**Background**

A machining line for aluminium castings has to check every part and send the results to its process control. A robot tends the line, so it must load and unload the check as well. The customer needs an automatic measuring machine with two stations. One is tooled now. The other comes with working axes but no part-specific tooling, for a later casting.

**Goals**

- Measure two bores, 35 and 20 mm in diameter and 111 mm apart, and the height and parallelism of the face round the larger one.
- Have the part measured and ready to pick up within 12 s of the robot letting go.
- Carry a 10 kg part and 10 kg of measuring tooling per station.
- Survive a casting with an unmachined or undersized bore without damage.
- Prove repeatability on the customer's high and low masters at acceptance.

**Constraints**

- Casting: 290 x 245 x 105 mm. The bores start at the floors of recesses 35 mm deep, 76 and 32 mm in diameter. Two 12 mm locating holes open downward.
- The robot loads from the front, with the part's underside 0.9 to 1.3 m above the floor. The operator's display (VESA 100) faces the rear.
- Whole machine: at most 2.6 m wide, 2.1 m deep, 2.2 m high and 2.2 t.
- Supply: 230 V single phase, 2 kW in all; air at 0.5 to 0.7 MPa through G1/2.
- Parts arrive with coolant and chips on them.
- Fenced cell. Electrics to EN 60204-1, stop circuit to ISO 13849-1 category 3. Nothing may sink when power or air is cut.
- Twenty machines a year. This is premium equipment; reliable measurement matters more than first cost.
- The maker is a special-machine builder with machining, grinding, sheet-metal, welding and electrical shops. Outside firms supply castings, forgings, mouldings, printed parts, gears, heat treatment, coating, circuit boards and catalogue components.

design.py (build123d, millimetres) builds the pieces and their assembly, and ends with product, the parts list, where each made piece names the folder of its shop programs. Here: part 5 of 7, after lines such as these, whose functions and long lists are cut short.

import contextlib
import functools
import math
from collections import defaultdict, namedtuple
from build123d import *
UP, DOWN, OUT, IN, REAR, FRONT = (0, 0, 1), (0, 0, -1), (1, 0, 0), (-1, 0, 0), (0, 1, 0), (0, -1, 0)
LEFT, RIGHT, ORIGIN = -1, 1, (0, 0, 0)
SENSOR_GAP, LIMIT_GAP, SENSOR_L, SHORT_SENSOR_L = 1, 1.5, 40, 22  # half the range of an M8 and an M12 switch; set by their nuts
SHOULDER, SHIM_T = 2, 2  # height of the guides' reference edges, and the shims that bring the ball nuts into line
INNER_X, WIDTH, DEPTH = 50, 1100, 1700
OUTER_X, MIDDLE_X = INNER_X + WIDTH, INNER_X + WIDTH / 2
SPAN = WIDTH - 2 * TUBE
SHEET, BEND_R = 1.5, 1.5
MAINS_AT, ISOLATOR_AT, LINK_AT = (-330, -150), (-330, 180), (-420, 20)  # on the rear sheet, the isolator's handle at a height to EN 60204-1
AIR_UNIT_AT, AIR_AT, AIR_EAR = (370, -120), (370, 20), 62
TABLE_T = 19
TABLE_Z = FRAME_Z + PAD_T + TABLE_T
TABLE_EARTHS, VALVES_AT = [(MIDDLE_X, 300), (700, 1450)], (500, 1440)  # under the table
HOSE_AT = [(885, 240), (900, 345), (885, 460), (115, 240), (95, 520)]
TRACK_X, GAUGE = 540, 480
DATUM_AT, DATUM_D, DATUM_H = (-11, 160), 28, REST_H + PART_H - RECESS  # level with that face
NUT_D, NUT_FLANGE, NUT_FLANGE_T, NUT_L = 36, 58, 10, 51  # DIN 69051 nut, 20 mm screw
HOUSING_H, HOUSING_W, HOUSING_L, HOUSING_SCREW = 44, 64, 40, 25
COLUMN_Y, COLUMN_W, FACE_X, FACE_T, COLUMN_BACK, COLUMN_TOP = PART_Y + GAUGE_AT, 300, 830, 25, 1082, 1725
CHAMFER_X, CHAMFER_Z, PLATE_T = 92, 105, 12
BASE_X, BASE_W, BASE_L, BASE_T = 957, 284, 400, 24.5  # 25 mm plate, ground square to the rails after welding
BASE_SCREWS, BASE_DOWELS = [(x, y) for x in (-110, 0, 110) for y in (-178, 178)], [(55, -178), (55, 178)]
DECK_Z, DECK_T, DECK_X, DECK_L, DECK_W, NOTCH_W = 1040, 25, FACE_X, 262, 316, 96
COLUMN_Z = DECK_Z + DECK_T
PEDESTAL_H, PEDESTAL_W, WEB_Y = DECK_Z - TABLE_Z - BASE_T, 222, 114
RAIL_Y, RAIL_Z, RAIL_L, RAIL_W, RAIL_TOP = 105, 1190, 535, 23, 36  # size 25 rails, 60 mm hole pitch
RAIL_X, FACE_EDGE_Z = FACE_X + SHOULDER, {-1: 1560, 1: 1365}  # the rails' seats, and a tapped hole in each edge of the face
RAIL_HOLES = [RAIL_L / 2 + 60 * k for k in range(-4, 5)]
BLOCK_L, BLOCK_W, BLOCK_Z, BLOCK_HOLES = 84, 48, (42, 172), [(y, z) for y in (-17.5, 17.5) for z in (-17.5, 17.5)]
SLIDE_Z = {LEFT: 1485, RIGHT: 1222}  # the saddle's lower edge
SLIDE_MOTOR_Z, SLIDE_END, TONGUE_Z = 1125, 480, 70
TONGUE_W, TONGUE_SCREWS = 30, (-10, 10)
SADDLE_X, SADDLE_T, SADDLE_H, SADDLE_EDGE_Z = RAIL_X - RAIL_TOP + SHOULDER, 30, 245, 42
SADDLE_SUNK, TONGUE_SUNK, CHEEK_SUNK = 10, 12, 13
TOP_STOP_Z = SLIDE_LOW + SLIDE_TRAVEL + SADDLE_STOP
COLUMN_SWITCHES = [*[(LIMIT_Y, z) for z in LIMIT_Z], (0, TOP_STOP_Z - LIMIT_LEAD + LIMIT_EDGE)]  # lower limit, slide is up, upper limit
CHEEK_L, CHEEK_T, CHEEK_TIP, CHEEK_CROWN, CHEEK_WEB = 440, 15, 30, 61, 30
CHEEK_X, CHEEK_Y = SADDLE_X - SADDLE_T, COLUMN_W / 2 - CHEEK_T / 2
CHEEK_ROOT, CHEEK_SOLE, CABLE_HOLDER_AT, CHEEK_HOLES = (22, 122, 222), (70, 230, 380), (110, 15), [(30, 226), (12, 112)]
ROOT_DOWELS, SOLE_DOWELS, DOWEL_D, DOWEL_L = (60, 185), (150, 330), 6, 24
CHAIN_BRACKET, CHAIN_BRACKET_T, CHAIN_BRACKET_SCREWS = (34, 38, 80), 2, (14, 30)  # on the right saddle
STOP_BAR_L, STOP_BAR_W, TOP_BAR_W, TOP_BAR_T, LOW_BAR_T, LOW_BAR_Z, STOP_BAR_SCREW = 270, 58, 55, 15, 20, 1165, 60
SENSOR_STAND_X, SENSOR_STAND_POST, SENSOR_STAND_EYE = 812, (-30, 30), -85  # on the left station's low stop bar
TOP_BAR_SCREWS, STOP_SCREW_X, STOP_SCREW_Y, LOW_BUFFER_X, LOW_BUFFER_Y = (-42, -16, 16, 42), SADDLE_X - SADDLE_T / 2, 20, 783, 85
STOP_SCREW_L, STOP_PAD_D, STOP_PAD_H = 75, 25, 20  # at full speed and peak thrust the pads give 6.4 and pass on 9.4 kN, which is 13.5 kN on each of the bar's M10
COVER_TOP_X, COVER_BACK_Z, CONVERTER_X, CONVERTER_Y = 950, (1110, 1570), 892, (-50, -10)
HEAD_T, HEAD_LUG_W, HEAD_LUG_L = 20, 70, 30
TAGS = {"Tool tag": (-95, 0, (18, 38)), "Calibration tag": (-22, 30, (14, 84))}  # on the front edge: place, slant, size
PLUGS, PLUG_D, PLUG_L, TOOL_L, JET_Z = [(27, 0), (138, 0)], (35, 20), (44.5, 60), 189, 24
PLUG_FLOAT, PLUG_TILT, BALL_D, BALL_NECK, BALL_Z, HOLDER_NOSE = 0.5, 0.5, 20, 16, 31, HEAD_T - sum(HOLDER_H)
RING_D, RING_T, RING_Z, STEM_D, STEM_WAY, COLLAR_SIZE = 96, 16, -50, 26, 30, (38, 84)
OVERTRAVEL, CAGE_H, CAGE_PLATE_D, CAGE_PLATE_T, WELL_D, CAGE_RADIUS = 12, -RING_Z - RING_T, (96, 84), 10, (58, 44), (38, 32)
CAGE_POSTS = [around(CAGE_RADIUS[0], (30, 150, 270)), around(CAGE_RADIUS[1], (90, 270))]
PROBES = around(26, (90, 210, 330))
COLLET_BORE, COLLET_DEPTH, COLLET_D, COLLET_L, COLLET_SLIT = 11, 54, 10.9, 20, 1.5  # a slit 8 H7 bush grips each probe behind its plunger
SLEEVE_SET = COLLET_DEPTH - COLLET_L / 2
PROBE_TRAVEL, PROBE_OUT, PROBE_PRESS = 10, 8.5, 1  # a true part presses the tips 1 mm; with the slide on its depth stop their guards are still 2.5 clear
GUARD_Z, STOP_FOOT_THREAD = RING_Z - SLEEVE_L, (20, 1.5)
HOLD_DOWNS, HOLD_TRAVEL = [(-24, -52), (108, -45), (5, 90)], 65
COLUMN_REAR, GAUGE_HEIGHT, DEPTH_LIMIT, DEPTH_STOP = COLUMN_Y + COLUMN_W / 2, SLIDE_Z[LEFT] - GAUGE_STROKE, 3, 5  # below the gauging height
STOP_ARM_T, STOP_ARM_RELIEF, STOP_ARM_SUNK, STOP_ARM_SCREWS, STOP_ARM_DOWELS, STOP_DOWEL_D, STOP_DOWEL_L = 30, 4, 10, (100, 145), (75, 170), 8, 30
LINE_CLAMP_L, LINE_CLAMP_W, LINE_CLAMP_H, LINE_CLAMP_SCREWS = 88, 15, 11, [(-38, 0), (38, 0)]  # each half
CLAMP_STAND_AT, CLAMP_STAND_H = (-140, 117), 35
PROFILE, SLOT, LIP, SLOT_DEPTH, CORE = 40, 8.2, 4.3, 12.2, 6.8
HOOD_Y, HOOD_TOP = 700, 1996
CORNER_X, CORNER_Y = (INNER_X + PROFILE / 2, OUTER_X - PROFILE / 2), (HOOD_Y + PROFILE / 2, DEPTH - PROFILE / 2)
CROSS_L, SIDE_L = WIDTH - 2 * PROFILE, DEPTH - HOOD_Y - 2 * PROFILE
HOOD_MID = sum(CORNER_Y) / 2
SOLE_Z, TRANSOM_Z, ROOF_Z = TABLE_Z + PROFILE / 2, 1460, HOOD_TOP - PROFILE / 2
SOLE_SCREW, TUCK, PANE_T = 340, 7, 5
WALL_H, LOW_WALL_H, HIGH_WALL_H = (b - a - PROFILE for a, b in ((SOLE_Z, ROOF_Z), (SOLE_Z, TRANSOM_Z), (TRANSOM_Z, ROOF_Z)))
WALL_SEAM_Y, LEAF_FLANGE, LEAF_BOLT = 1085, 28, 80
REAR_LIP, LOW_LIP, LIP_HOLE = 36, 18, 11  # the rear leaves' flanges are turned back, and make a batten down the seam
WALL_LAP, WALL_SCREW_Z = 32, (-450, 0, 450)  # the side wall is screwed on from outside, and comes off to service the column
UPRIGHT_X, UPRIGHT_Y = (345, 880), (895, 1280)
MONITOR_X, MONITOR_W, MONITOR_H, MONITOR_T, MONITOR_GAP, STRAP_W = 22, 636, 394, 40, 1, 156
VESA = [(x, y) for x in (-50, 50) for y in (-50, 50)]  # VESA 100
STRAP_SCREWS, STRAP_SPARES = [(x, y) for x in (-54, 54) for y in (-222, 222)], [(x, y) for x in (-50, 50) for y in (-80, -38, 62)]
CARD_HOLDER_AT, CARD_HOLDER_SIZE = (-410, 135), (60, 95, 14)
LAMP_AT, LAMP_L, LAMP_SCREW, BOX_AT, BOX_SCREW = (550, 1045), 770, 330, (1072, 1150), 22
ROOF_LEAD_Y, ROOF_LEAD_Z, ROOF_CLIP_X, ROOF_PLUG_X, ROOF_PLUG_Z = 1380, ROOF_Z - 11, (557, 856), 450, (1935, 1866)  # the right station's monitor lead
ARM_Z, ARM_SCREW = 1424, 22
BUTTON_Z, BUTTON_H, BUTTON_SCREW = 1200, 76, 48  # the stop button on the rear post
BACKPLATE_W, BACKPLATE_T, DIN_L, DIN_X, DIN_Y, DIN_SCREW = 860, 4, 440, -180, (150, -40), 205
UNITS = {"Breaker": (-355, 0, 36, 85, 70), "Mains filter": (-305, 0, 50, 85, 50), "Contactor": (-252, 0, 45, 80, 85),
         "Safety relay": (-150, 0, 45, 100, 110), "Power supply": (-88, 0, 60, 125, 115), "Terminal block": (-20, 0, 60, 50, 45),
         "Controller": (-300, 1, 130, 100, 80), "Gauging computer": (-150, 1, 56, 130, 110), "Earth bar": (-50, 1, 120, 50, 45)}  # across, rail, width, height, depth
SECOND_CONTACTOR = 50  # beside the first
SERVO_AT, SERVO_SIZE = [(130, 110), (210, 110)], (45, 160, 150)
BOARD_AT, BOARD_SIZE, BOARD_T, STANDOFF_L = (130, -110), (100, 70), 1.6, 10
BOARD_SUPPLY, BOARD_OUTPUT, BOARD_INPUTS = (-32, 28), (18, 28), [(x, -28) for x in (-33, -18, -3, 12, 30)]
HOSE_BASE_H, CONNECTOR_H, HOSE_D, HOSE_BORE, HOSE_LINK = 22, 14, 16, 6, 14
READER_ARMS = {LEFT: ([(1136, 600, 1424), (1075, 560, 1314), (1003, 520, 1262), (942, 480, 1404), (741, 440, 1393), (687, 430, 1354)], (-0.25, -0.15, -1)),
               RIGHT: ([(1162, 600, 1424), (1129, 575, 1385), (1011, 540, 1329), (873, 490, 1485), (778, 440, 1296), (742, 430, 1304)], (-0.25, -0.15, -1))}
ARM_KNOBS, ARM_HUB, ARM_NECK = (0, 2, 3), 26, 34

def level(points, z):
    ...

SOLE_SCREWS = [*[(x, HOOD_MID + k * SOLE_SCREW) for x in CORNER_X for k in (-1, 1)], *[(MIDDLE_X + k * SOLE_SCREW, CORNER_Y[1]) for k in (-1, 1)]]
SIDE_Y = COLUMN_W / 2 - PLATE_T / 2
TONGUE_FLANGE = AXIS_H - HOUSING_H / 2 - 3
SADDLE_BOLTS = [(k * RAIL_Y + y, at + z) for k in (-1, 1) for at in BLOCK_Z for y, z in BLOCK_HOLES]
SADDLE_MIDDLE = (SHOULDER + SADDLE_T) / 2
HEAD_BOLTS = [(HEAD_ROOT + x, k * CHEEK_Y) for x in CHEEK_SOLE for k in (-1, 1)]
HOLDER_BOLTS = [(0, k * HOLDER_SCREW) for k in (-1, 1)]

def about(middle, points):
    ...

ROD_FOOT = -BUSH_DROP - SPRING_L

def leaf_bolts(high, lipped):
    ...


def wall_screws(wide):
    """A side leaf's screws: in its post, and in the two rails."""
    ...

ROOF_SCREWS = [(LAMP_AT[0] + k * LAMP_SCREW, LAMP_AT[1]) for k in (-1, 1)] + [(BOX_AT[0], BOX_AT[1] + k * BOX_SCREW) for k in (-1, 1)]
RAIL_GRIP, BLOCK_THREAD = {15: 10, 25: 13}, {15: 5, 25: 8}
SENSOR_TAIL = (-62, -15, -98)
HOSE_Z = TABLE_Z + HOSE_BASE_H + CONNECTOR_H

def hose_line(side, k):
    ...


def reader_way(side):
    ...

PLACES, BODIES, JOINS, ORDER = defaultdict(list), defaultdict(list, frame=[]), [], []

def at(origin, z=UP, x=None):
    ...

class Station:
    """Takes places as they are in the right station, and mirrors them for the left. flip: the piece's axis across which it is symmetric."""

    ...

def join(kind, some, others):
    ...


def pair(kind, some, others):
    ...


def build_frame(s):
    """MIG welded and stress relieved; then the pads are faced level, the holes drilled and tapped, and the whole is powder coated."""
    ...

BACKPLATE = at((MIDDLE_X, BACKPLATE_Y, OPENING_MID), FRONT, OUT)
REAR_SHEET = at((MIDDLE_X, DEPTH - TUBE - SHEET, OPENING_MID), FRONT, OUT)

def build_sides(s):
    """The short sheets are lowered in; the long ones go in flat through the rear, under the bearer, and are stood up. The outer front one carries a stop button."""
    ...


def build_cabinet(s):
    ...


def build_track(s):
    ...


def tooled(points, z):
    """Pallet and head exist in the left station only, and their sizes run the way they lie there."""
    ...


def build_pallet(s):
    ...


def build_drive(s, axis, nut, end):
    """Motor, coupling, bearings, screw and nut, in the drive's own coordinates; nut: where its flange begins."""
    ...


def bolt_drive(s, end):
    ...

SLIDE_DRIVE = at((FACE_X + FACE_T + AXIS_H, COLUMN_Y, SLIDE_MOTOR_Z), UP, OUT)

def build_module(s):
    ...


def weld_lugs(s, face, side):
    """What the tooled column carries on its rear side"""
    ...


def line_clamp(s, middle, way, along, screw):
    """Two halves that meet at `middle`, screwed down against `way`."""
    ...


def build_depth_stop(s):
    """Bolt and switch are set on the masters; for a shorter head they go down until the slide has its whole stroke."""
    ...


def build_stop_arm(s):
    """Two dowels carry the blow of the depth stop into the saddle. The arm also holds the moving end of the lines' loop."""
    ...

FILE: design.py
def build_column(s):
    z0, mover, back = SLIDE_Z[s.side], s.link("slide"), FACE_X + FACE_T
    foot, pedestal = TABLE_Z + BASE_T, TABLE_Z + BASE_T + PEDESTAL_H / 2
    with s.group("column", path=[(0, 0, 5), (500, 0, 0)]):
        base = s.put("Column base", at((BASE_X, COLUMN_Y, TABLE_Z), UP, OUT), flip="y")
        ribs = [s.put(name, at((BASE_X + k * (PEDESTAL_W + PLATE_T) / 2, COLUMN_Y, pedestal), OUT, REAR), flip="z", travel=300)[0]
                for name, k in (("Inner rib", -1), ("Outer rib", 1))]
        webs = s.put("Pedestal web", *[at((BASE_X, COLUMN_Y + k * WEB_Y, pedestal), FRONT, OUT) for k in (-1, 1)], flip="z", travel=300)
        deck = s.put("Column deck", (DECK_X, COLUMN_Y, DECK_Z), flip="y")
        face = s.put("Column face", at((back, COLUMN_Y, COLUMN_Z), IN, UP), flip="y")
        sides = s.put("Column side", *[at((back, COLUMN_Y + k * SIDE_Y, COLUMN_Z), FRONT, OUT) for k in (-1, 1)], flip="z", way=OUT, travel=300)
        join("weld", base + deck, ribs + webs)
        join("weld", ribs, webs)
        join("weld", deck + face, sides)
        join("weld", deck, face)
        if s.side == LEFT:
            weld_lugs(s, face, sides[1:])
        s.put("Slide rail", *[at((RAIL_X, COLUMN_Y + k * RAIL_Y, RAIL_Z), UP, REAR) for k in (-1, 1)], way=IN)
        s.screws(6, 25, [(RAIL_X - RAIL_GRIP[25], COLUMN_Y + k * RAIL_Y, RAIL_Z + z) for k in (-1, 1) for z in RAIL_HOLES], OUT)
        for z in BLOCK_Z:
            s.put("Slide block", *[at((RAIL_X, COLUMN_Y + k * RAIL_Y, z0 + z), UP, REAR) for k in (-1, 1)], body=mover, travel=600)
        with s.on(SLIDE_DRIVE):
            nut = z0 + TONGUE_Z - HOUSING_L / 2 - NUT_FLANGE_T - SLIDE_MOTOR_Z
            with s.group("slide drive", way=OUT, travel=350):
                build_drive(s, "slide", nut, SLIDE_END)
                s.put("Drive tongue", (-HOUSING_H / 2, 0, nut + NUT_FLANGE_T), flip="y", body=mover, way=IN)
                s.screws(6, 16, [(-HOUSING_H / 2 - TONGUE_FLANGE + 5, k * HOUSING_SCREW, nut + NUT_FLANGE_T + HOUSING_L / 2 + 4) for k in (-1, 1)], OUT, body=mover)
            bolt_drive(s, SLIDE_END)
        s.put("Limit switch", *[at((SADDLE_X + LIMIT_GAP, COLUMN_Y + s.side * y, z), IN) for y, z in COLUMN_SWITCHES], way=OUT, travel=300)
        s.put("Limit switch nut", *[at((FACE_X, COLUMN_Y + s.side * y, z), IN) for y, z in COLUMN_SWITCHES], way=IN)
        s.put("Top stop bar", (back, COLUMN_Y, COLUMN_TOP), flip="y")
        s.screws(10, 35, [(back - FACE_T / 2, COLUMN_Y + y, COLUMN_TOP + TOP_BAR_T) for y in TOP_BAR_SCREWS])
        stops = [(STOP_SCREW_X, COLUMN_Y + k * STOP_SCREW_Y) for k in (-1, 1)]
        top = s.put("Buffer screw", *level(stops, TOP_STOP_Z + STOP_PAD_H), way=DOWN, travel=STOP_SCREW_L)
        s.put("Stop nut", *level(stops, COLUMN_TOP + TOP_BAR_T))
        s.put("Low stop bar", (FACE_X, COLUMN_Y, LOW_BAR_Z), flip="y", way=IN)
        s.screws(8, 55, [(FACE_X - 45, COLUMN_Y + k * STOP_BAR_SCREW, LOW_BAR_Z + LOW_BAR_T / 2) for k in (-1, 1)], OUT)
        low = s.put("Rubber stop", *[(LOW_BUFFER_X, COLUMN_Y + k * LOW_BUFFER_Y, LOW_BAR_Z + LOW_BAR_T) for k in (-1, 1)], travel=20)
        with s.group("column cover", way=OUT, travel=300):
            s.put("Column cover", (back, COLUMN_Y, COLUMN_Z), flip="y")
            if s.side == LEFT:
                s.put("Air gauge converter", (CONVERTER_X, COLUMN_Y + sum(CONVERTER_Y) / 2, COLUMN_TOP + SHEET))
                s.screws(4, 8, [(CONVERTER_X, COLUMN_Y + y, COLUMN_TOP) for y in CONVERTER_Y], UP, "ISO7380")
        s.screws(4, 8, [(COVER_TOP_X, COLUMN_Y + k * SIDE_Y, COLUMN_TOP + SHEET) for k in (-1, 1)], kind="ISO7380")
        s.screws(4, 8, [(COLUMN_BACK + SHEET, COLUMN_Y + k * SIDE_Y, z) for z in COVER_BACK_Z for k in (-1, 1)], IN, "ISO7380")
    # A round and a diamond dowel place the column on the plate that also carries the lift
    front, rear = [at((BASE_X + x, COLUMN_Y + y, foot - 40), UP, REAR) for x, y in BASE_DOWELS]
    join("press", s.put("Column dowel", front, travel=45) + s.put("Diamond dowel", rear, travel=45), base)
    s.screws(12, 40, [(BASE_X + x, COLUMN_Y + y, foot) for x, y in BASE_SCREWS])
    with s.on(body=mover):
        s.put("Tongue shim", at((SADDLE_X + SHIM_T, COLUMN_Y, z0 + TONGUE_Z), IN, UP), flip="y", way=IN)
        with s.group("cantilever", way=IN, travel=100):
            saddle = s.put("Tooled saddle" if s.side == LEFT else "Saddle", at((SADDLE_X, COLUMN_Y, z0), IN, FRONT))
            if s.side == LEFT:
                join("press", s.put("Stop arm dowel", *[at((SADDLE_X - SADDLE_MIDDLE, COLUMN_REAR - STOP_DOWEL_L / 2, z0 + z), REAR) for z in STOP_ARM_DOWELS], way=REAR), saddle)
            for k, name in ((-1, "front"), (1, "rear")):
                with s.on(at((CHEEK_X, COLUMN_Y + k * CHEEK_Y, z0), REAR, IN)), s.group(f"{name} cheek", way=OUT):
                    cheek = s.put("Cheek", ORIGIN, flip="z")
                    join("press", s.put("Cheek dowel", *[at((DOWEL_L / 2, z, 0), IN) for z in ROOT_DOWELS], way=IN), cheek)
                    if s.side == LEFT and k > 0:
                        join("press", s.put("Cheek dowel", *[at((x, DOWEL_L / 2, 0), FRONT) for x in SOLE_DOWELS], way=FRONT), cheek)
                    elif s.side == LEFT:
                        s.put("Cable holder", at((*CABLE_HOLDER_AT, -CHEEK_T / 2), DOWN, IN), way=DOWN)
                        s.screws(4, 10, [(*CABLE_HOLDER_AT, -CHEEK_T / 2 - 4)], UP, "ISO7380")
            s.screws(6, 30, [(SADDLE_X - CHEEK_SUNK, COLUMN_Y + k * CHEEK_Y, z0 + z) for k in (-1, 1) for z in CHEEK_ROOT], IN)
            if s.side == RIGHT:
                x, y, z = SADDLE_X - SADDLE_MIDDLE, COLUMN_Y + COLUMN_W / 2, z0 + SADDLE_H
                s.put("Chain bracket", (x, y, z))
                s.screws(5, 8, [(x, y - back, z + CHAIN_BRACKET_T) for back in CHAIN_BRACKET_SCREWS], kind="ISO7380")
        s.screws(6, 25, [(CHEEK_X + SADDLE_SUNK, COLUMN_Y + y, z0 + z) for y, z in SADDLE_BOLTS], OUT, path=[(-60, 0, 0), (0, 0, 400)])
        s.screws(8, 35, [(CHEEK_X + TONGUE_SUNK, COLUMN_Y, z0 + TONGUE_Z + z) for z in TONGUE_SCREWS], OUT, path=[(-60, 0, 0), (0, 0, 400)])
    if s.side == LEFT:
        s.put("Sensor stand", SENSOR_STAND, flip="z", way=REAR)
        s.screws(6, 16, [tuple(Vector(SENSOR_STAND) + Vector(0, 5, 0))], FRONT)
        build_depth_stop(s)
        with s.on(body=mover):
            build_stop_arm(s)
    s.named["slide stops"] = [saddle[0], low[0]], [saddle[0], top[0]]


HEAD = at((TRACK_X, COLUMN_Y, SLIDE_Z[LEFT] - HEAD_T), UP, OUT)
SENSOR_STAND = (SENSOR_STAND_X, COLUMN_Y + STOP_BAR_L / 2, LOW_BAR_Z + LOW_BAR_T / 2)
TOOLS = ("main", "slim")


def guarded_probe(s, guard, place, top, out, set_screw):
    """A probe in its sleeve or in the stop foot; a set screw that looks toward `out` closes the slit bush on it."""
    number, ((x, y, _),) = len(s.named["probes"]) + 1, tooled([place], 0)
    with s.group(f"probe {number}", way=DOWN, travel=200):
        s.put(guard, at((x, y, top), UP, tuple(out)), flip="y")
        tip, grip = (x, y, GUARD_Z - PROBE_OUT), (x, y, GUARD_Z + SLEEVE_SET)
        collet = s.put("Probe collet", at(grip, UP, tuple(out)), flip="y", way=DOWN)
        unit = s.step([s.add("Height probe", tip), s.add("Probe tip", tip, body=f"probe tip {number}")], DOWN)
        s.screws(4, set_screw, [tuple(Vector(grip) + out * (COLLET_D / 2 + set_screw))], tuple(-out), "ISO4026")
        join("clamp", collet, unit[:1])
        s.named["probes"].append((s.body, s.point(tip), unit))


def build_cage(s, k, name, head):
    """A plug's breakaway cage, with its floating holder, stem and crash switch."""
    posts, (middle,), (switch,) = about(PLUGS[k], CAGE_POSTS[k]), tooled(PLUGS[k:k + 1], HEAD_T), tooled(about(PLUGS[k], [(CAGE_RADIUS[k], 0)]), 0)
    join("press", s.put("Cage bush", *tooled(posts, 0)), head)
    with s.on(body=f"{name} cage"):
        post = s.put("Breakaway post", *tooled(posts, 0), way=DOWN)
        with s.group(f"{name} holder"):
            plate = s.put(f"{name.capitalize()} breakaway plate", middle)
            layers = (("Holder base", "cage"), ("Holder slide", "cross slide"), ("Holder socket", "socket"), ("Holder output", "plug"))
            s.step([s.add(layer, middle, body=f"{name} {body}") for layer, body in layers], DOWN)
            s.screws(5, 20, tooled(about(PLUGS[k], HOLDER_BOLTS), HEAD_T + CAGE_PLATE_T))
            s.put("Crash switch", at((*switch[:2], HEAD_T + SENSOR_GAP), DOWN))
            s.put("Switch nut", (*switch[:2], HEAD_T + CAGE_PLATE_T))
        s.screws(5, 16, tooled(posts, HEAD_T + CAGE_PLATE_T))
        springs = s.put("Breakaway spring", *tooled(posts, -CAGE_H), way=DOWN)
        s.put(("Probe ring", "Stem collar")[k], (*middle[:2], RING_Z), way=DOWN)
        s.screws(5, 25, tooled(posts, RING_Z), UP)
    s.put(f"{name.capitalize()} stem", (*middle[:2], HOLDER_NOSE), body=f"{name} plug", way=DOWN)
    s.named["cages"].append((plate + head, post[:1] + head, list(zip(springs, posts))))


def build_head(s):
    with s.on(HEAD, s.link("slide")):
        with s.group("head", path=[(0, 0, -30), (0, -400, 0)]):
            plate = s.put("Head plate", (0, 0, 0))
            join("press", s.put("Hold-down bush", *tooled(HOLD_DOWNS, 0), way=DOWN), plate)
            for k, name in enumerate(TOOLS):
                build_cage(s, k, name, plate)
            with s.on(body="main cage"):
                for (x, y), place in zip(PROBES, about(PLUGS[0], PROBES)):
                    guarded_probe(s, "Probe sleeve", place, RING_Z, Vector(-x, y).normalized(), 4)
            guarded_probe(s, "Stop foot", DATUM_AT, 0, Vector(REAR), 8)
            for name, plug, length in zip(TOOLS, PLUGS, PLUG_L):
                s.put(f"{name.capitalize()} plug", *tooled([plug], HOLDER_NOSE - TOOL_L + length), body=f"{name} plug", way=DOWN)
            for k, place in enumerate(HOLD_DOWNS, 1):
                with s.on(body=f"hold-down {k}"):
                    with s.group(f"hold-down {k}", way=DOWN, travel=220):
                        s.put("Hold-down rod", *tooled([place], 0))
                        s.put("Hold-down tip", *tooled([place], ROD_FOOT), way=DOWN)
                        s.put("Hold-down spring", *tooled([place], ROD_FOOT), travel=220)
                    s.put("Hold-down nut", *tooled([place], HEAD_T))
            for name, (x, slant, _) in TAGS.items():
                s.put(name, at((-x, -COLUMN_W / 2, HEAD_T / 2), FRONT, tuple(Vector(OUT).rotate(Axis.Y, slant))), way=FRONT)
                s.screws(4, 8, [(-x, -COLUMN_W / 2 - 1, HEAD_T / 2)], REAR, "ISO7380")
        for k in (-1, 1):
            s.screws(6, 25, tooled([p for p in HEAD_BOLTS if k * p[1] > 0], 8), UP, path=[(0, 0, -220), (0, k * 300, 0)])
        s.put("Clamp stand", *tooled([CLAMP_STAND_AT], HEAD_T), travel=250)
        line_clamp(s, *tooled([CLAMP_STAND_AT], HEAD_T + CLAMP_STAND_H + LINE_CLAMP_H), UP, IN, 70)


def hood_rail(s, name, middle, along, length, nuts=False):
    """A rail with the two screws whose heads slide into the posts' slots. They go in loose and are tightened through the posts' cross holes, which the order leaves out"""
    rail = s.put(name, at(middle, UP, along))
    if nuts:  # for the side wall
        for y in (WALL_SEAM_Y + (SIDE_L - NARROW_LEAF) / 2, WALL_SEAM_Y - NARROW_LEAF / 2):
            s.put("Slot nut", at((OUTER_X, y, middle[2]), OUT, REAR), way=FRONT, travel=SIDE_L)
    for k in (-1, 1):
        s.screws(8, 20, [tuple(Vector(middle) + Vector(along) * k * (length / 2 + LIP))], tuple(Vector(along) * -k), "ISO7380")
    return rail


def gaskets(s, name, panels, posts, widths):
    """One on the +x edge and one on the -x edge."""
    for panel, post, wide, k in zip(panels, posts, widths, (1, -1)):
        join("clamp", s.put(name, at((k * (wide + TUCK), 0, 0), UP, (k, 0, 0)), flip="y", way=(k, 0, 0)), [panel, post])


def sole_gasket(s, name, high, panel, rail):
    """Carries a panel's weight."""
    join("clamp", s.put(name, at((0, -high / 2 - TUCK, 0), UP, FRONT), flip="y", way=FRONT), panel + rail)


def wall_leaves(s, leaves, high, uprights, kind, sensor):
    """Two leaves bolted flange to flange, with spot-welded uprights; a rear wall carries a sensor across its seam."""
    sheets = [s.put(leaf, at((0, 0, 0), UP, (k, 0, 0)), flip="y", way=(k, 0, 0))[0] for leaf, k in zip(leaves, (1, -1))]
    pair("weld", s.put(kind, *[(x, 0, SHEET / 2) for x in uprights]), [sheets[x < 0] for x in uprights])
    bolts = [(y, LEAF_FLANGE - 10) for y in leaf_bolts(high, sensor)]
    s.screws(5, 10, [(-SHEET, y, z) for y, z in bolts], OUT, "ISO7380")
    s.put("Leaf nut", *[at((SHEET, y, z), OUT) for y, z in bolts], way=OUT, travel=20)
    if sensor:
        face = LEAF_FLANGE + SHEET / 2
        s.put("Wall sensor", at((0, 0, face), REAR, OUT))
        s.named["wall sensor"] = (PLACES["Wall sensor"][-1] * Pos(SENSOR_TAIL)).position
        for k in (-1, 1):
            s.screws(5, 10, [(k * LIP_HOLE, 0, face + 2)], kind="ISO7380")
            s.put("Leaf nut", at((k * LIP_HOLE, 0, face - SHEET), DOWN), path=[(0, 0, -10), (50 * k, 0, 0)])
    return sheets


def rear_wall(s, top, leaf, size, posts):
    """Slides down the posts' slots, with a gasket on each edge."""
    with s.on(at((MIDDLE_X, CORNER_Y[1], (SOLE_Z + top) / 2), FRONT, OUT)), s.group("rear wall", way=REAR, travel=1300):
        sheets = wall_leaves(s, 2 * [leaf], top - SOLE_Z - PROFILE, [x - MIDDLE_X for x in UPRIGHT_X], f"{size} upright", True)
        gaskets(s, f"{size} gasket", sheets, posts, [CROSS_L / 2] * 2)


def build_hood(s):
    rear_y, (inner, outer) = CORNER_Y[1], CORNER_X
    soles = []
    for k, x in enumerate(CORNER_X):
        with s.group(f"side sole {k + 1}"):
            soles += hood_rail(s, "Side sole rail", (x, HOOD_MID, SOLE_Z), REAR, SIDE_L, x == outer)
    with s.group("rear sole"):
        hood_rail(s, "Rear sole rail", (MIDDLE_X, rear_y, SOLE_Z), OUT, CROSS_L)
    s.screws(8, 40, level(SOLE_SCREWS, TABLE_Z + PROFILE - SLOT_DEPTH - 0.8), kind="ISO7380")
    posts = s.put("Corner post", *[at((x, CORNER_Y[0], TABLE_Z), OUT, UP) for x in CORNER_X], flip="z")
    posts = posts + s.put("Transom post" if s.side == LEFT else "Corner post", *[at((x, rear_y, TABLE_Z), OUT, UP) for x in CORNER_X], flip="z")
    mid = (SOLE_Z + ROOF_Z) / 2
    rear_posts = posts[:1:-1]
    with s.on(at((inner, HOOD_MID, mid), IN, FRONT)), s.group("pane", way=REAR, travel=1300):
        pane = s.put("Pane", (0, 0, 0), flip="z")
        gaskets(s, "Pane gasket", 2 * pane, posts[::2], [SIDE_L / 2] * 2)
        sole_gasket(s, "Pane sole gasket", WALL_H, pane, soles[:1])
    screen = at((MIDDLE_X, rear_y, (TRANSOM_Z + ROOF_Z) / 2), FRONT, OUT)
    if s.side == RIGHT:
        rear_wall(s, ROOF_Z, "Rear leaf", "Tall", rear_posts)
    else:
        rear_wall(s, TRANSOM_Z, "Low leaf", "Low", rear_posts)
        with s.group("transom", travel=600):
            transom = hood_rail(s, "Cross rail", (MIDDLE_X, rear_y, TRANSOM_Z), OUT, CROSS_L)
        with s.on(screen), s.group("monitor wall", way=REAR, travel=600):
            wall = s.put("Monitor wall", (0, 0, 0), flip="z")
            join("press", s.put("Clinch nut", *[at((MONITOR_X + x, y, -SHEET / 2), DOWN) for x, y in STRAP_SCREWS], way=DOWN), wall)
            join("glue", s.put("Card holder", (*CARD_HOLDER_AT, SHEET / 2)), wall)
            gaskets(s, "High gasket", 2 * wall, rear_posts, [CROSS_L / 2] * 2)
            sole_gasket(s, "Cross gasket", HIGH_WALL_H, wall, transom)
    buttons = [BUTTON_Z + k * BUTTON_SCREW for k in (-1, 1)]
    slots = [((outer, DEPTH), REAR, buttons), ((outer, HOOD_Y), FRONT, [ARM_Z - ARM_SCREW, ARM_Z + ARM_SCREW]),
             *[((OUTER_X, y), OUT, [mid + z for z in WALL_SCREW_Z]) for y in CORNER_Y]]
    for place, way, heights in slots:
        for z in heights:
            s.put("Slot nut", at((*place, z), way, UP), travel=HOOD_TOP + 30 - z)
    with s.group("roof"):
        roof = s.put("Roof", (MIDDLE_X, HOOD_MID, ROOF_Z), flip="z")
        s.put("Lamp", (*LAMP_AT, ROOF_Z - SHEET / 2), way=DOWN)
        s.put("Junction box", (*BOX_AT, ROOF_Z - SHEET / 2), way=DOWN)
        if s.side == RIGHT:
            join("glue", s.put("Roof clip", *[(x, ROOF_LEAD_Y, ROOF_LEAD_Z) for x in ROOF_CLIP_X], way=DOWN), roof)
        s.screws(5, 10, level(ROOF_SCREWS, ROOF_Z + SHEET / 2), kind="ISO7380", washers=True)
        for k, y, x in zip((-1, 1), CORNER_Y, CORNER_X):
            gasket = s.put("Cross gasket", at((MIDDLE_X, HOOD_MID + k * (SIDE_L / 2 + TUCK), ROOF_Z), UP, (0, k, 0)), flip="y", way=(0, k, 0))
            with s.group(f"roof cross rail {k + 2}", way=(0, k, 0)):
                join("clamp", gasket, roof + hood_rail(s, "Cross rail", (MIDDLE_X, y, ROOF_Z), OUT, CROSS_L))
            gasket = s.put("Side gasket", at((MIDDLE_X + k * (CROSS_L / 2 + TUCK), HOOD_MID, ROOF_Z), UP, (k, 0, 0)), flip="y", way=(k, 0, 0))
            with s.group(f"roof side rail {k + 2}", way=(k, 0, 0)):
                join("clamp", gasket, roof + hood_rail(s, "Side top rail", (x, HOOD_MID, ROOF_Z), REAR, SIDE_L, x == outer))
    pair("press", s.put("Post cap", *[(x, y, HOOD_TOP) for y in CORNER_Y for x in CORNER_X]), posts)
    s.put("Stop button", at((outer, DEPTH, BUTTON_Z), REAR, IN), way=REAR)
    s.screws(6, 16, [(outer, DEPTH + 5, z) for z in buttons], FRONT)
    if s.side == LEFT:
        with s.on(screen):
            with s.group("monitor", travel=120):
                s.put("Monitor", (MONITOR_X, 0, SHEET / 2 + MONITOR_GAP))
                s.put("Monitor strap", (MONITOR_X, 0, SHEET / 2))
                s.screws(4, 10, level(about((MONITOR_X, 0), VESA), MONITOR_GAP + MONITOR_T + 1.5 * SHEET), kind="ISO7380")
            s.screws(5, 8, level(about((MONITOR_X, 0), STRAP_SCREWS), 1.5 * SHEET), kind="ISO7380", path=[(0, 0, 100), (700, 0, 0)])
    with s.on(at((OUTER_X + SHEET / 2, WALL_SEAM_Y, mid), IN, FRONT)):
        with s.group("side wall", way=DOWN):
            wall_leaves(s, ("Narrow leaf", "Wide leaf"), WALL_H, [WALL_SEAM_Y - y for y in UPRIGHT_Y], "Tall upright", False)
        s.screws(6, 12, [(k * x, y, -SHEET / 2) for k, wide in ((1, NARROW_LEAF), (-1, SIDE_L - NARROW_LEAF)) for x, y in sum(wall_screws(wide), [])], UP, "ISO7380")


NARROW_LEAF = WALL_SEAM_Y - HOOD_Y - PROFILE


def build_fittings(s):
    """Hoses and reader arm are set by hand, differently in each station."""
    def own(v):
        return (s.side * v.X, v.Y, v.Z)
    s.put("Hose base", *[at((x, y, TABLE_Z), UP, OUT if x > MIDDLE_X else FRONT) for x, y in HOSE_AT], travel=30)
    for k, (x, y) in enumerate(HOSE_AT):
        line, start = hose_line(s.side, k), Vector(x, y, HOSE_Z)
        s.step([s.add("Hose connector", (x, y, TABLE_Z + HOSE_BASE_H)), s.add(f"Hose {s.hand} {'ABCDE'[k]}", tuple(start)),
                s.add("Nozzle", at(start + Vector(own(line.position_at(1))), own(line.tangent_at(1))))], travel=15)
    foot, joints = Vector(CORNER_X[1], HOOD_Y, ARM_Z), [Vector(p) for p in READER_ARMS[s.side][0]]
    s.step([s.add(f"Reader arm {s.hand}", tuple(foot)), *[s.add("Arm knob", at(joints[k] - Vector(0, 16, 0), FRONT, OUT)) for k in ARM_KNOBS]], FRONT, 30)
    s.screws(6, 16, [(foot.X, HOOD_Y - 6, ARM_Z + k * ARM_SCREW) for k in (-1, 1)], REAR)
    way = Vector(own(reader_way(s.side)))
    s.put("Code reader", at(joints[-1] + way * ARM_NECK, way, tuple(way.cross(Vector(REAR)))), way=tuple(way), travel=15)


def build(side):
    s = Station(side)
    for stage in (build_frame, build_sides, build_cabinet, build_track, build_module, build_column):
        stage(s)
    if side == LEFT:
        build_pallet(s)
        build_head(s)
    build_hood(s)
    build_fittings(s)
    return s


# The electrics and the air of one station
#   230 V, 10 A: gland, isolator, breaker, filter; from there the power supply, and through two contactors in series both servo drives.
#   Earth: from the cord to the earth bar, and from there a wire each to filter, power supply, both drives, backplate, frame, both table plates, rear sheet, hatch and both front panels.
#     The motors are earthed by their cables from the drives, and the side sheets by their masked screw seats; the hood carries 24 V only.
#   Servo drives, 400 W, 2.8 A rated and 8.4 A peak: each feeds one motor and its 24 V 0.3 A brake by a 4 x 0.75 + 2 x 0.5 mm2 cable, and reads its encoder by a second.
#   24 V, 10 A from the power supply by the fused terminal block: controller, safety relay, the drives' logic, computer and monitor (2.5 A, left only), probe board (0.3 A), lamp (0.6 A).
#   Stop circuit, category 3: the stop buttons at the side and the rear, the cell's gate and the other station's relay (by the link cable) enter the safety relay on two channels each.
#     It drops both contactors, whose mirror contacts it reads back, the safe-torque-off inputs and brake supply of both drives, the valves' 24 V and the dump valve, and it stops the robot.
#     The brakes then close, and the check valves hold the lift where it stands.
#     The machine has no reset button. The relay's monitored reset input has a lead of its own, which leaves beside the gate's for the cell's reset box:
#     outside the fence, out of reach from within, with a view of the whole cell (ISO 13849-1, 5.2.2).
# The front is open for the robot: the machine runs only inside the cell's fence, which is left out with the robot
#   The controller switches the valves (3 x 0.1 A), feeds the reader and the sensors, and talks to the loading robot by the fieldbus cable.
#   Limit, module, pallet, part, crash, stand, wall and pressure switches and the lift's reed switches: the controller's inputs. Probes and air gauge converter: the probe board, then the controller.
#     Shuttle and slide have a limit switch before each buffer, outside its working stroke, which cuts the drive that way; the tooled slide has one more, 3 below the gauging height and 2 before its depth stop.
#     The loading place is known from the absolute encoder and the pallet switch.
#     Under a head the shuttle runs only while the slide's "up" switch and the lift's lower one are made. The plugs enter at 50 mm/s, and a crash switch stops the slide within 2 of the 12 mm that a cage gives.
#     A height is the difference between the probes on the part and the one on the datum post. Each shift the robot lays the customer's high and low masters on the pallet, which set zero and gain.
#   Air, 0.5 MPa: air unit and dump valve outside the rear sheet, then the manifold under the rear table. Its first valve works the lift, the second feeds the converter, whose regulator gives the plugs 0.2 MPa, and the third the blow hoses.

CABLES = []
ABOVE, BELOW, TRUNKS = 1, -1, (245, 56, -135)  # wiring runs above, between and below the two rails
SPARE_LOOP = [(1020, 610, 1075), (1045, 630, 1260), (1040, 630, 1410), (1095, 630, 1410), (1085, 612, 1295)]  # of the left reader's lead
LEAD, TUBING, EARTH = "black rubber", "clear", "#7fae2e plastic"


def cable(s, d, corners, finish=LEAD):
    """Straight runs between corners, joined by bends of 3.5 diameters. A corner is a point of the frame or (body, point); a fourth number is its own radius."""
    bodies, corners = zip(*[c if isinstance(c[0], str) else ("frame", c) for c in corners])
    points, radii = [Vector(*c[:3]) for c in corners], [c[3] if len(c) > 3 else 3.5 * d for c in corners]
    runs = [b - a for a, b in zip(points, points[1:])]
    ways = [run.normalized() for run in runs]
    wants = [0, *(r * math.tan(math.radians(u.get_angle(v)) / 2) for r, u, v in zip(radii[1:], ways, ways[1:])), 0]
    room = [1, *(min(1, 0.98 * run.length / max(a + b, 1e-6)) for run, a, b in zip(runs, wants, wants[1:])), 1]
    through = [[bodies[0], s.point(points[0]), s.way(tuple(ways[0]))]]
    for k in range(1, len(points) - 1):
        setback = wants[k] * min(room[k], room[k + 1])
        through += [[bodies[k], s.point(points[k] + way * sign * setback), s.way(tuple(way))] for way, sign in ((ways[k - 1], -1), (ways[k], 1))[setback < 0.5:]]
    CABLES.append({"d": d, "finish": finish, "through": [*through, [bodies[-1], s.point(points[-1]), s.way(tuple(ways[-1]))]]})


def panel(*points):
    return [tuple(BACKPLATE.from_local_coords(p)) for p in points]


def terminal(name, across, edge, depth=20):
    """From a unit's upper or lower terminals to the trunk beside them."""
    x, row, _, high, _ = UNITS[name]
    return panel((x + across, DIN_Y[row] + edge * high / 2, depth), (x + across, TRUNKS[row + (edge == BELOW)], depth))


def drive_plug(k, up, out):
    x, y = SERVO_AT[k]
    return panel((x, y + up, SERVO_SIZE[2] + 14), (x, y + up, SERVO_SIZE[2] + out))


def board_plug(s, place):
    x, y, z = BOARD_AT[0] + s.side * place[0], BOARD_AT[1] + place[1], STANDOFF_L - BACKPLATE_T + BOARD_T
    return panel((x, y, z), (x, y, z + 45))


def valve_port(k, along, drop):
    x, y, z = VALVES_AT[0] + 30 * (k - 1), VALVES_AT[1] - along, TABLE_Z - TABLE_T - 56
    return [(x, y, z), (x, y, z - drop)]

def rear_sheet(place, *outs):
    """Points before the rear sheet, so far outside it."""
    return [tuple(REAR_SHEET.from_local_coords((*place, -out))) for out in outs]


def wire_cabinet(s):
    (mains_x, rear, mains_z), (_, _, switch_z), (air_x, _, air_z) = (rear_sheet(p, 0)[0] for p in (MAINS_AT, ISOLATOR_AT, AIR_AT))
    gap, y, second = (BACKPLATE_W + SPAN) / 4, rear - 40, SECOND_CONTACTOR  # beside the backplate, and inside the rear sheet
    cable(s, 7, [(mains_x, DEPTH + 300, 3.5), (mains_x, DEPTH + 60, 3.5), (mains_x, DEPTH + 60, mains_z), (mains_x, y, mains_z), (mains_x, y, switch_z - 28)])
    feed = terminal("Breaker", 0, BELOW, 30)
    cable(s, 7, [(mains_x, y, switch_z + 28), (mains_x, y, switch_z + 70), (MIDDLE_X - gap, y - 200, switch_z + 70), (MIDDLE_X - gap, *feed[1][1:]), *feed[::-1]])
    cable(s, 3, [(mains_x, y, switch_z - 28), (mains_x, y, switch_z - 60), (MIDDLE_X - gap, y, switch_z - 60), *panel((-gap, TRUNKS[1], -120), (-gap, TRUNKS[1], 12)), *terminal("Earth bar", -20, ABOVE, 12)[::-1]], EARTH)
    for name, across, lug in (("Mains filter", -16, -50), ("Power supply", -20, -35)):
        cable(s, 3, terminal("Earth bar", lug, ABOVE, 16) + terminal(name, across, BELOW, 16)[::-1], EARTH)
    for d, a, b in ((5, ("Breaker", 0, ABOVE), ("Mains filter", -12, ABOVE)), (5, ("Mains filter", 12, ABOVE), ("Contactor", -10, ABOVE)),
                    (5, ("Contactor", 12, BELOW, 24), ("Contactor", second - 4, BELOW, 24)),
                    (5, ("Mains filter", 0, BELOW, 28), ("Power supply", 0, BELOW, 28)), (5, ("Power supply", 0, ABOVE), ("Terminal block", -15, ABOVE)),
                    (4, ("Safety relay", -6, BELOW, 38), ("Contactor", 0, BELOW, 38)), (4, ("Safety relay", -16, BELOW, 32), ("Contactor", second + 10, BELOW, 32)),
                    (4, ("Terminal block", -15, BELOW, 17), ("Safety relay", 0, BELOW, 17)),
                    (4, ("Terminal block", -6, BELOW, 22), ("Controller", -50, ABOVE, 22)), (4, ("Safety relay", 6, BELOW, 46), ("Controller", 0, ABOVE, 46))):
        cable(s, d, terminal(*a) + terminal(*b)[::-1])
    for k, (x, y) in enumerate(SERVO_AT):
        top, foot = y + SERVO_SIZE[1] / 2, y - SERVO_SIZE[1] / 2
        cable(s, 6, [*terminal("Contactor", second + 9 * k, ABOVE, 40 + 9 * k), *panel((x - 90, TRUNKS[0], 40 + 9 * k), (x, TRUNKS[0], SERVO_SIZE[2] + 45)), *drive_plug(k, 45, 45)[::-1]])
        cable(s, 4, [*terminal("Terminal block", 8 + 10 * k, ABOVE, 20 + 8 * k), *panel((x + 14, TRUNKS[0], 20 + 8 * k), (x + 14, top, 20 + 8 * k))])
        cable(s, 5, [*terminal("Safety relay", 12 * k - 6, ABOVE, 62 + 8 * k), *panel((x - 14, TRUNKS[0], 62 + 8 * k), (x - 14, top, 62 + 8 * k))])
        cable(s, 5, [*terminal("Controller", 30 + 20 * k, ABOVE, 52), *panel((20, TRUNKS[1], 52), (60, -20 - 8 * k, 70), (x, -20 - 8 * k, 70), (x, foot, 70))])
        cable(s, 3, [*terminal("Earth bar", 30 + 12 * k, ABOVE, 24), *panel((30, TRUNKS[1], 24), (65, -8 * k, 24), (x - 12, -8 * k, 24), (x - 12, foot, 24))], EARTH)
    cable(s, 4, terminal("Terminal block", 22, BELOW, 26) + panel((25, TRUNKS[1] - 30, 52)) + board_plug(s, BOARD_SUPPLY)[::-1])
    cable(s, 5, terminal("Controller", 58, BELOW, 50) + panel((20, TRUNKS[2], 54)) + board_plug(s, BOARD_OUTPUT)[::-1])
    if s.side == LEFT:
        cable(s, 4, terminal("Terminal block", 3, BELOW, 27) + terminal("Gauging computer", 15, ABOVE, 27)[::-1])
        cable(s, 5, terminal("Controller", 51, BELOW, 42) + terminal("Gauging computer", -18, BELOW, 42)[::-1])
    (x, low), high, side = AIR_UNIT_AT, AIR_AT[1], AIR_UNIT_AT[0] - 88
    cable(s, 10, [p for *place, out in ((x - 36, low, 29.5), (side, low, 29.5), (side, high, 45), (x - 28, high, 45)) for p in rear_sheet(place, out)], BLUE)
    x, y, z = VALVES_AT[0] + 48, VALVES_AT[1] + 25, TABLE_Z - TABLE_T - 16
    cable(s, 10, [(air_x, rear - 18.5, air_z), (air_x, y, air_z), (x + 70, y, air_z), (x + 70, y, z), (x, y, z)], BLUE)
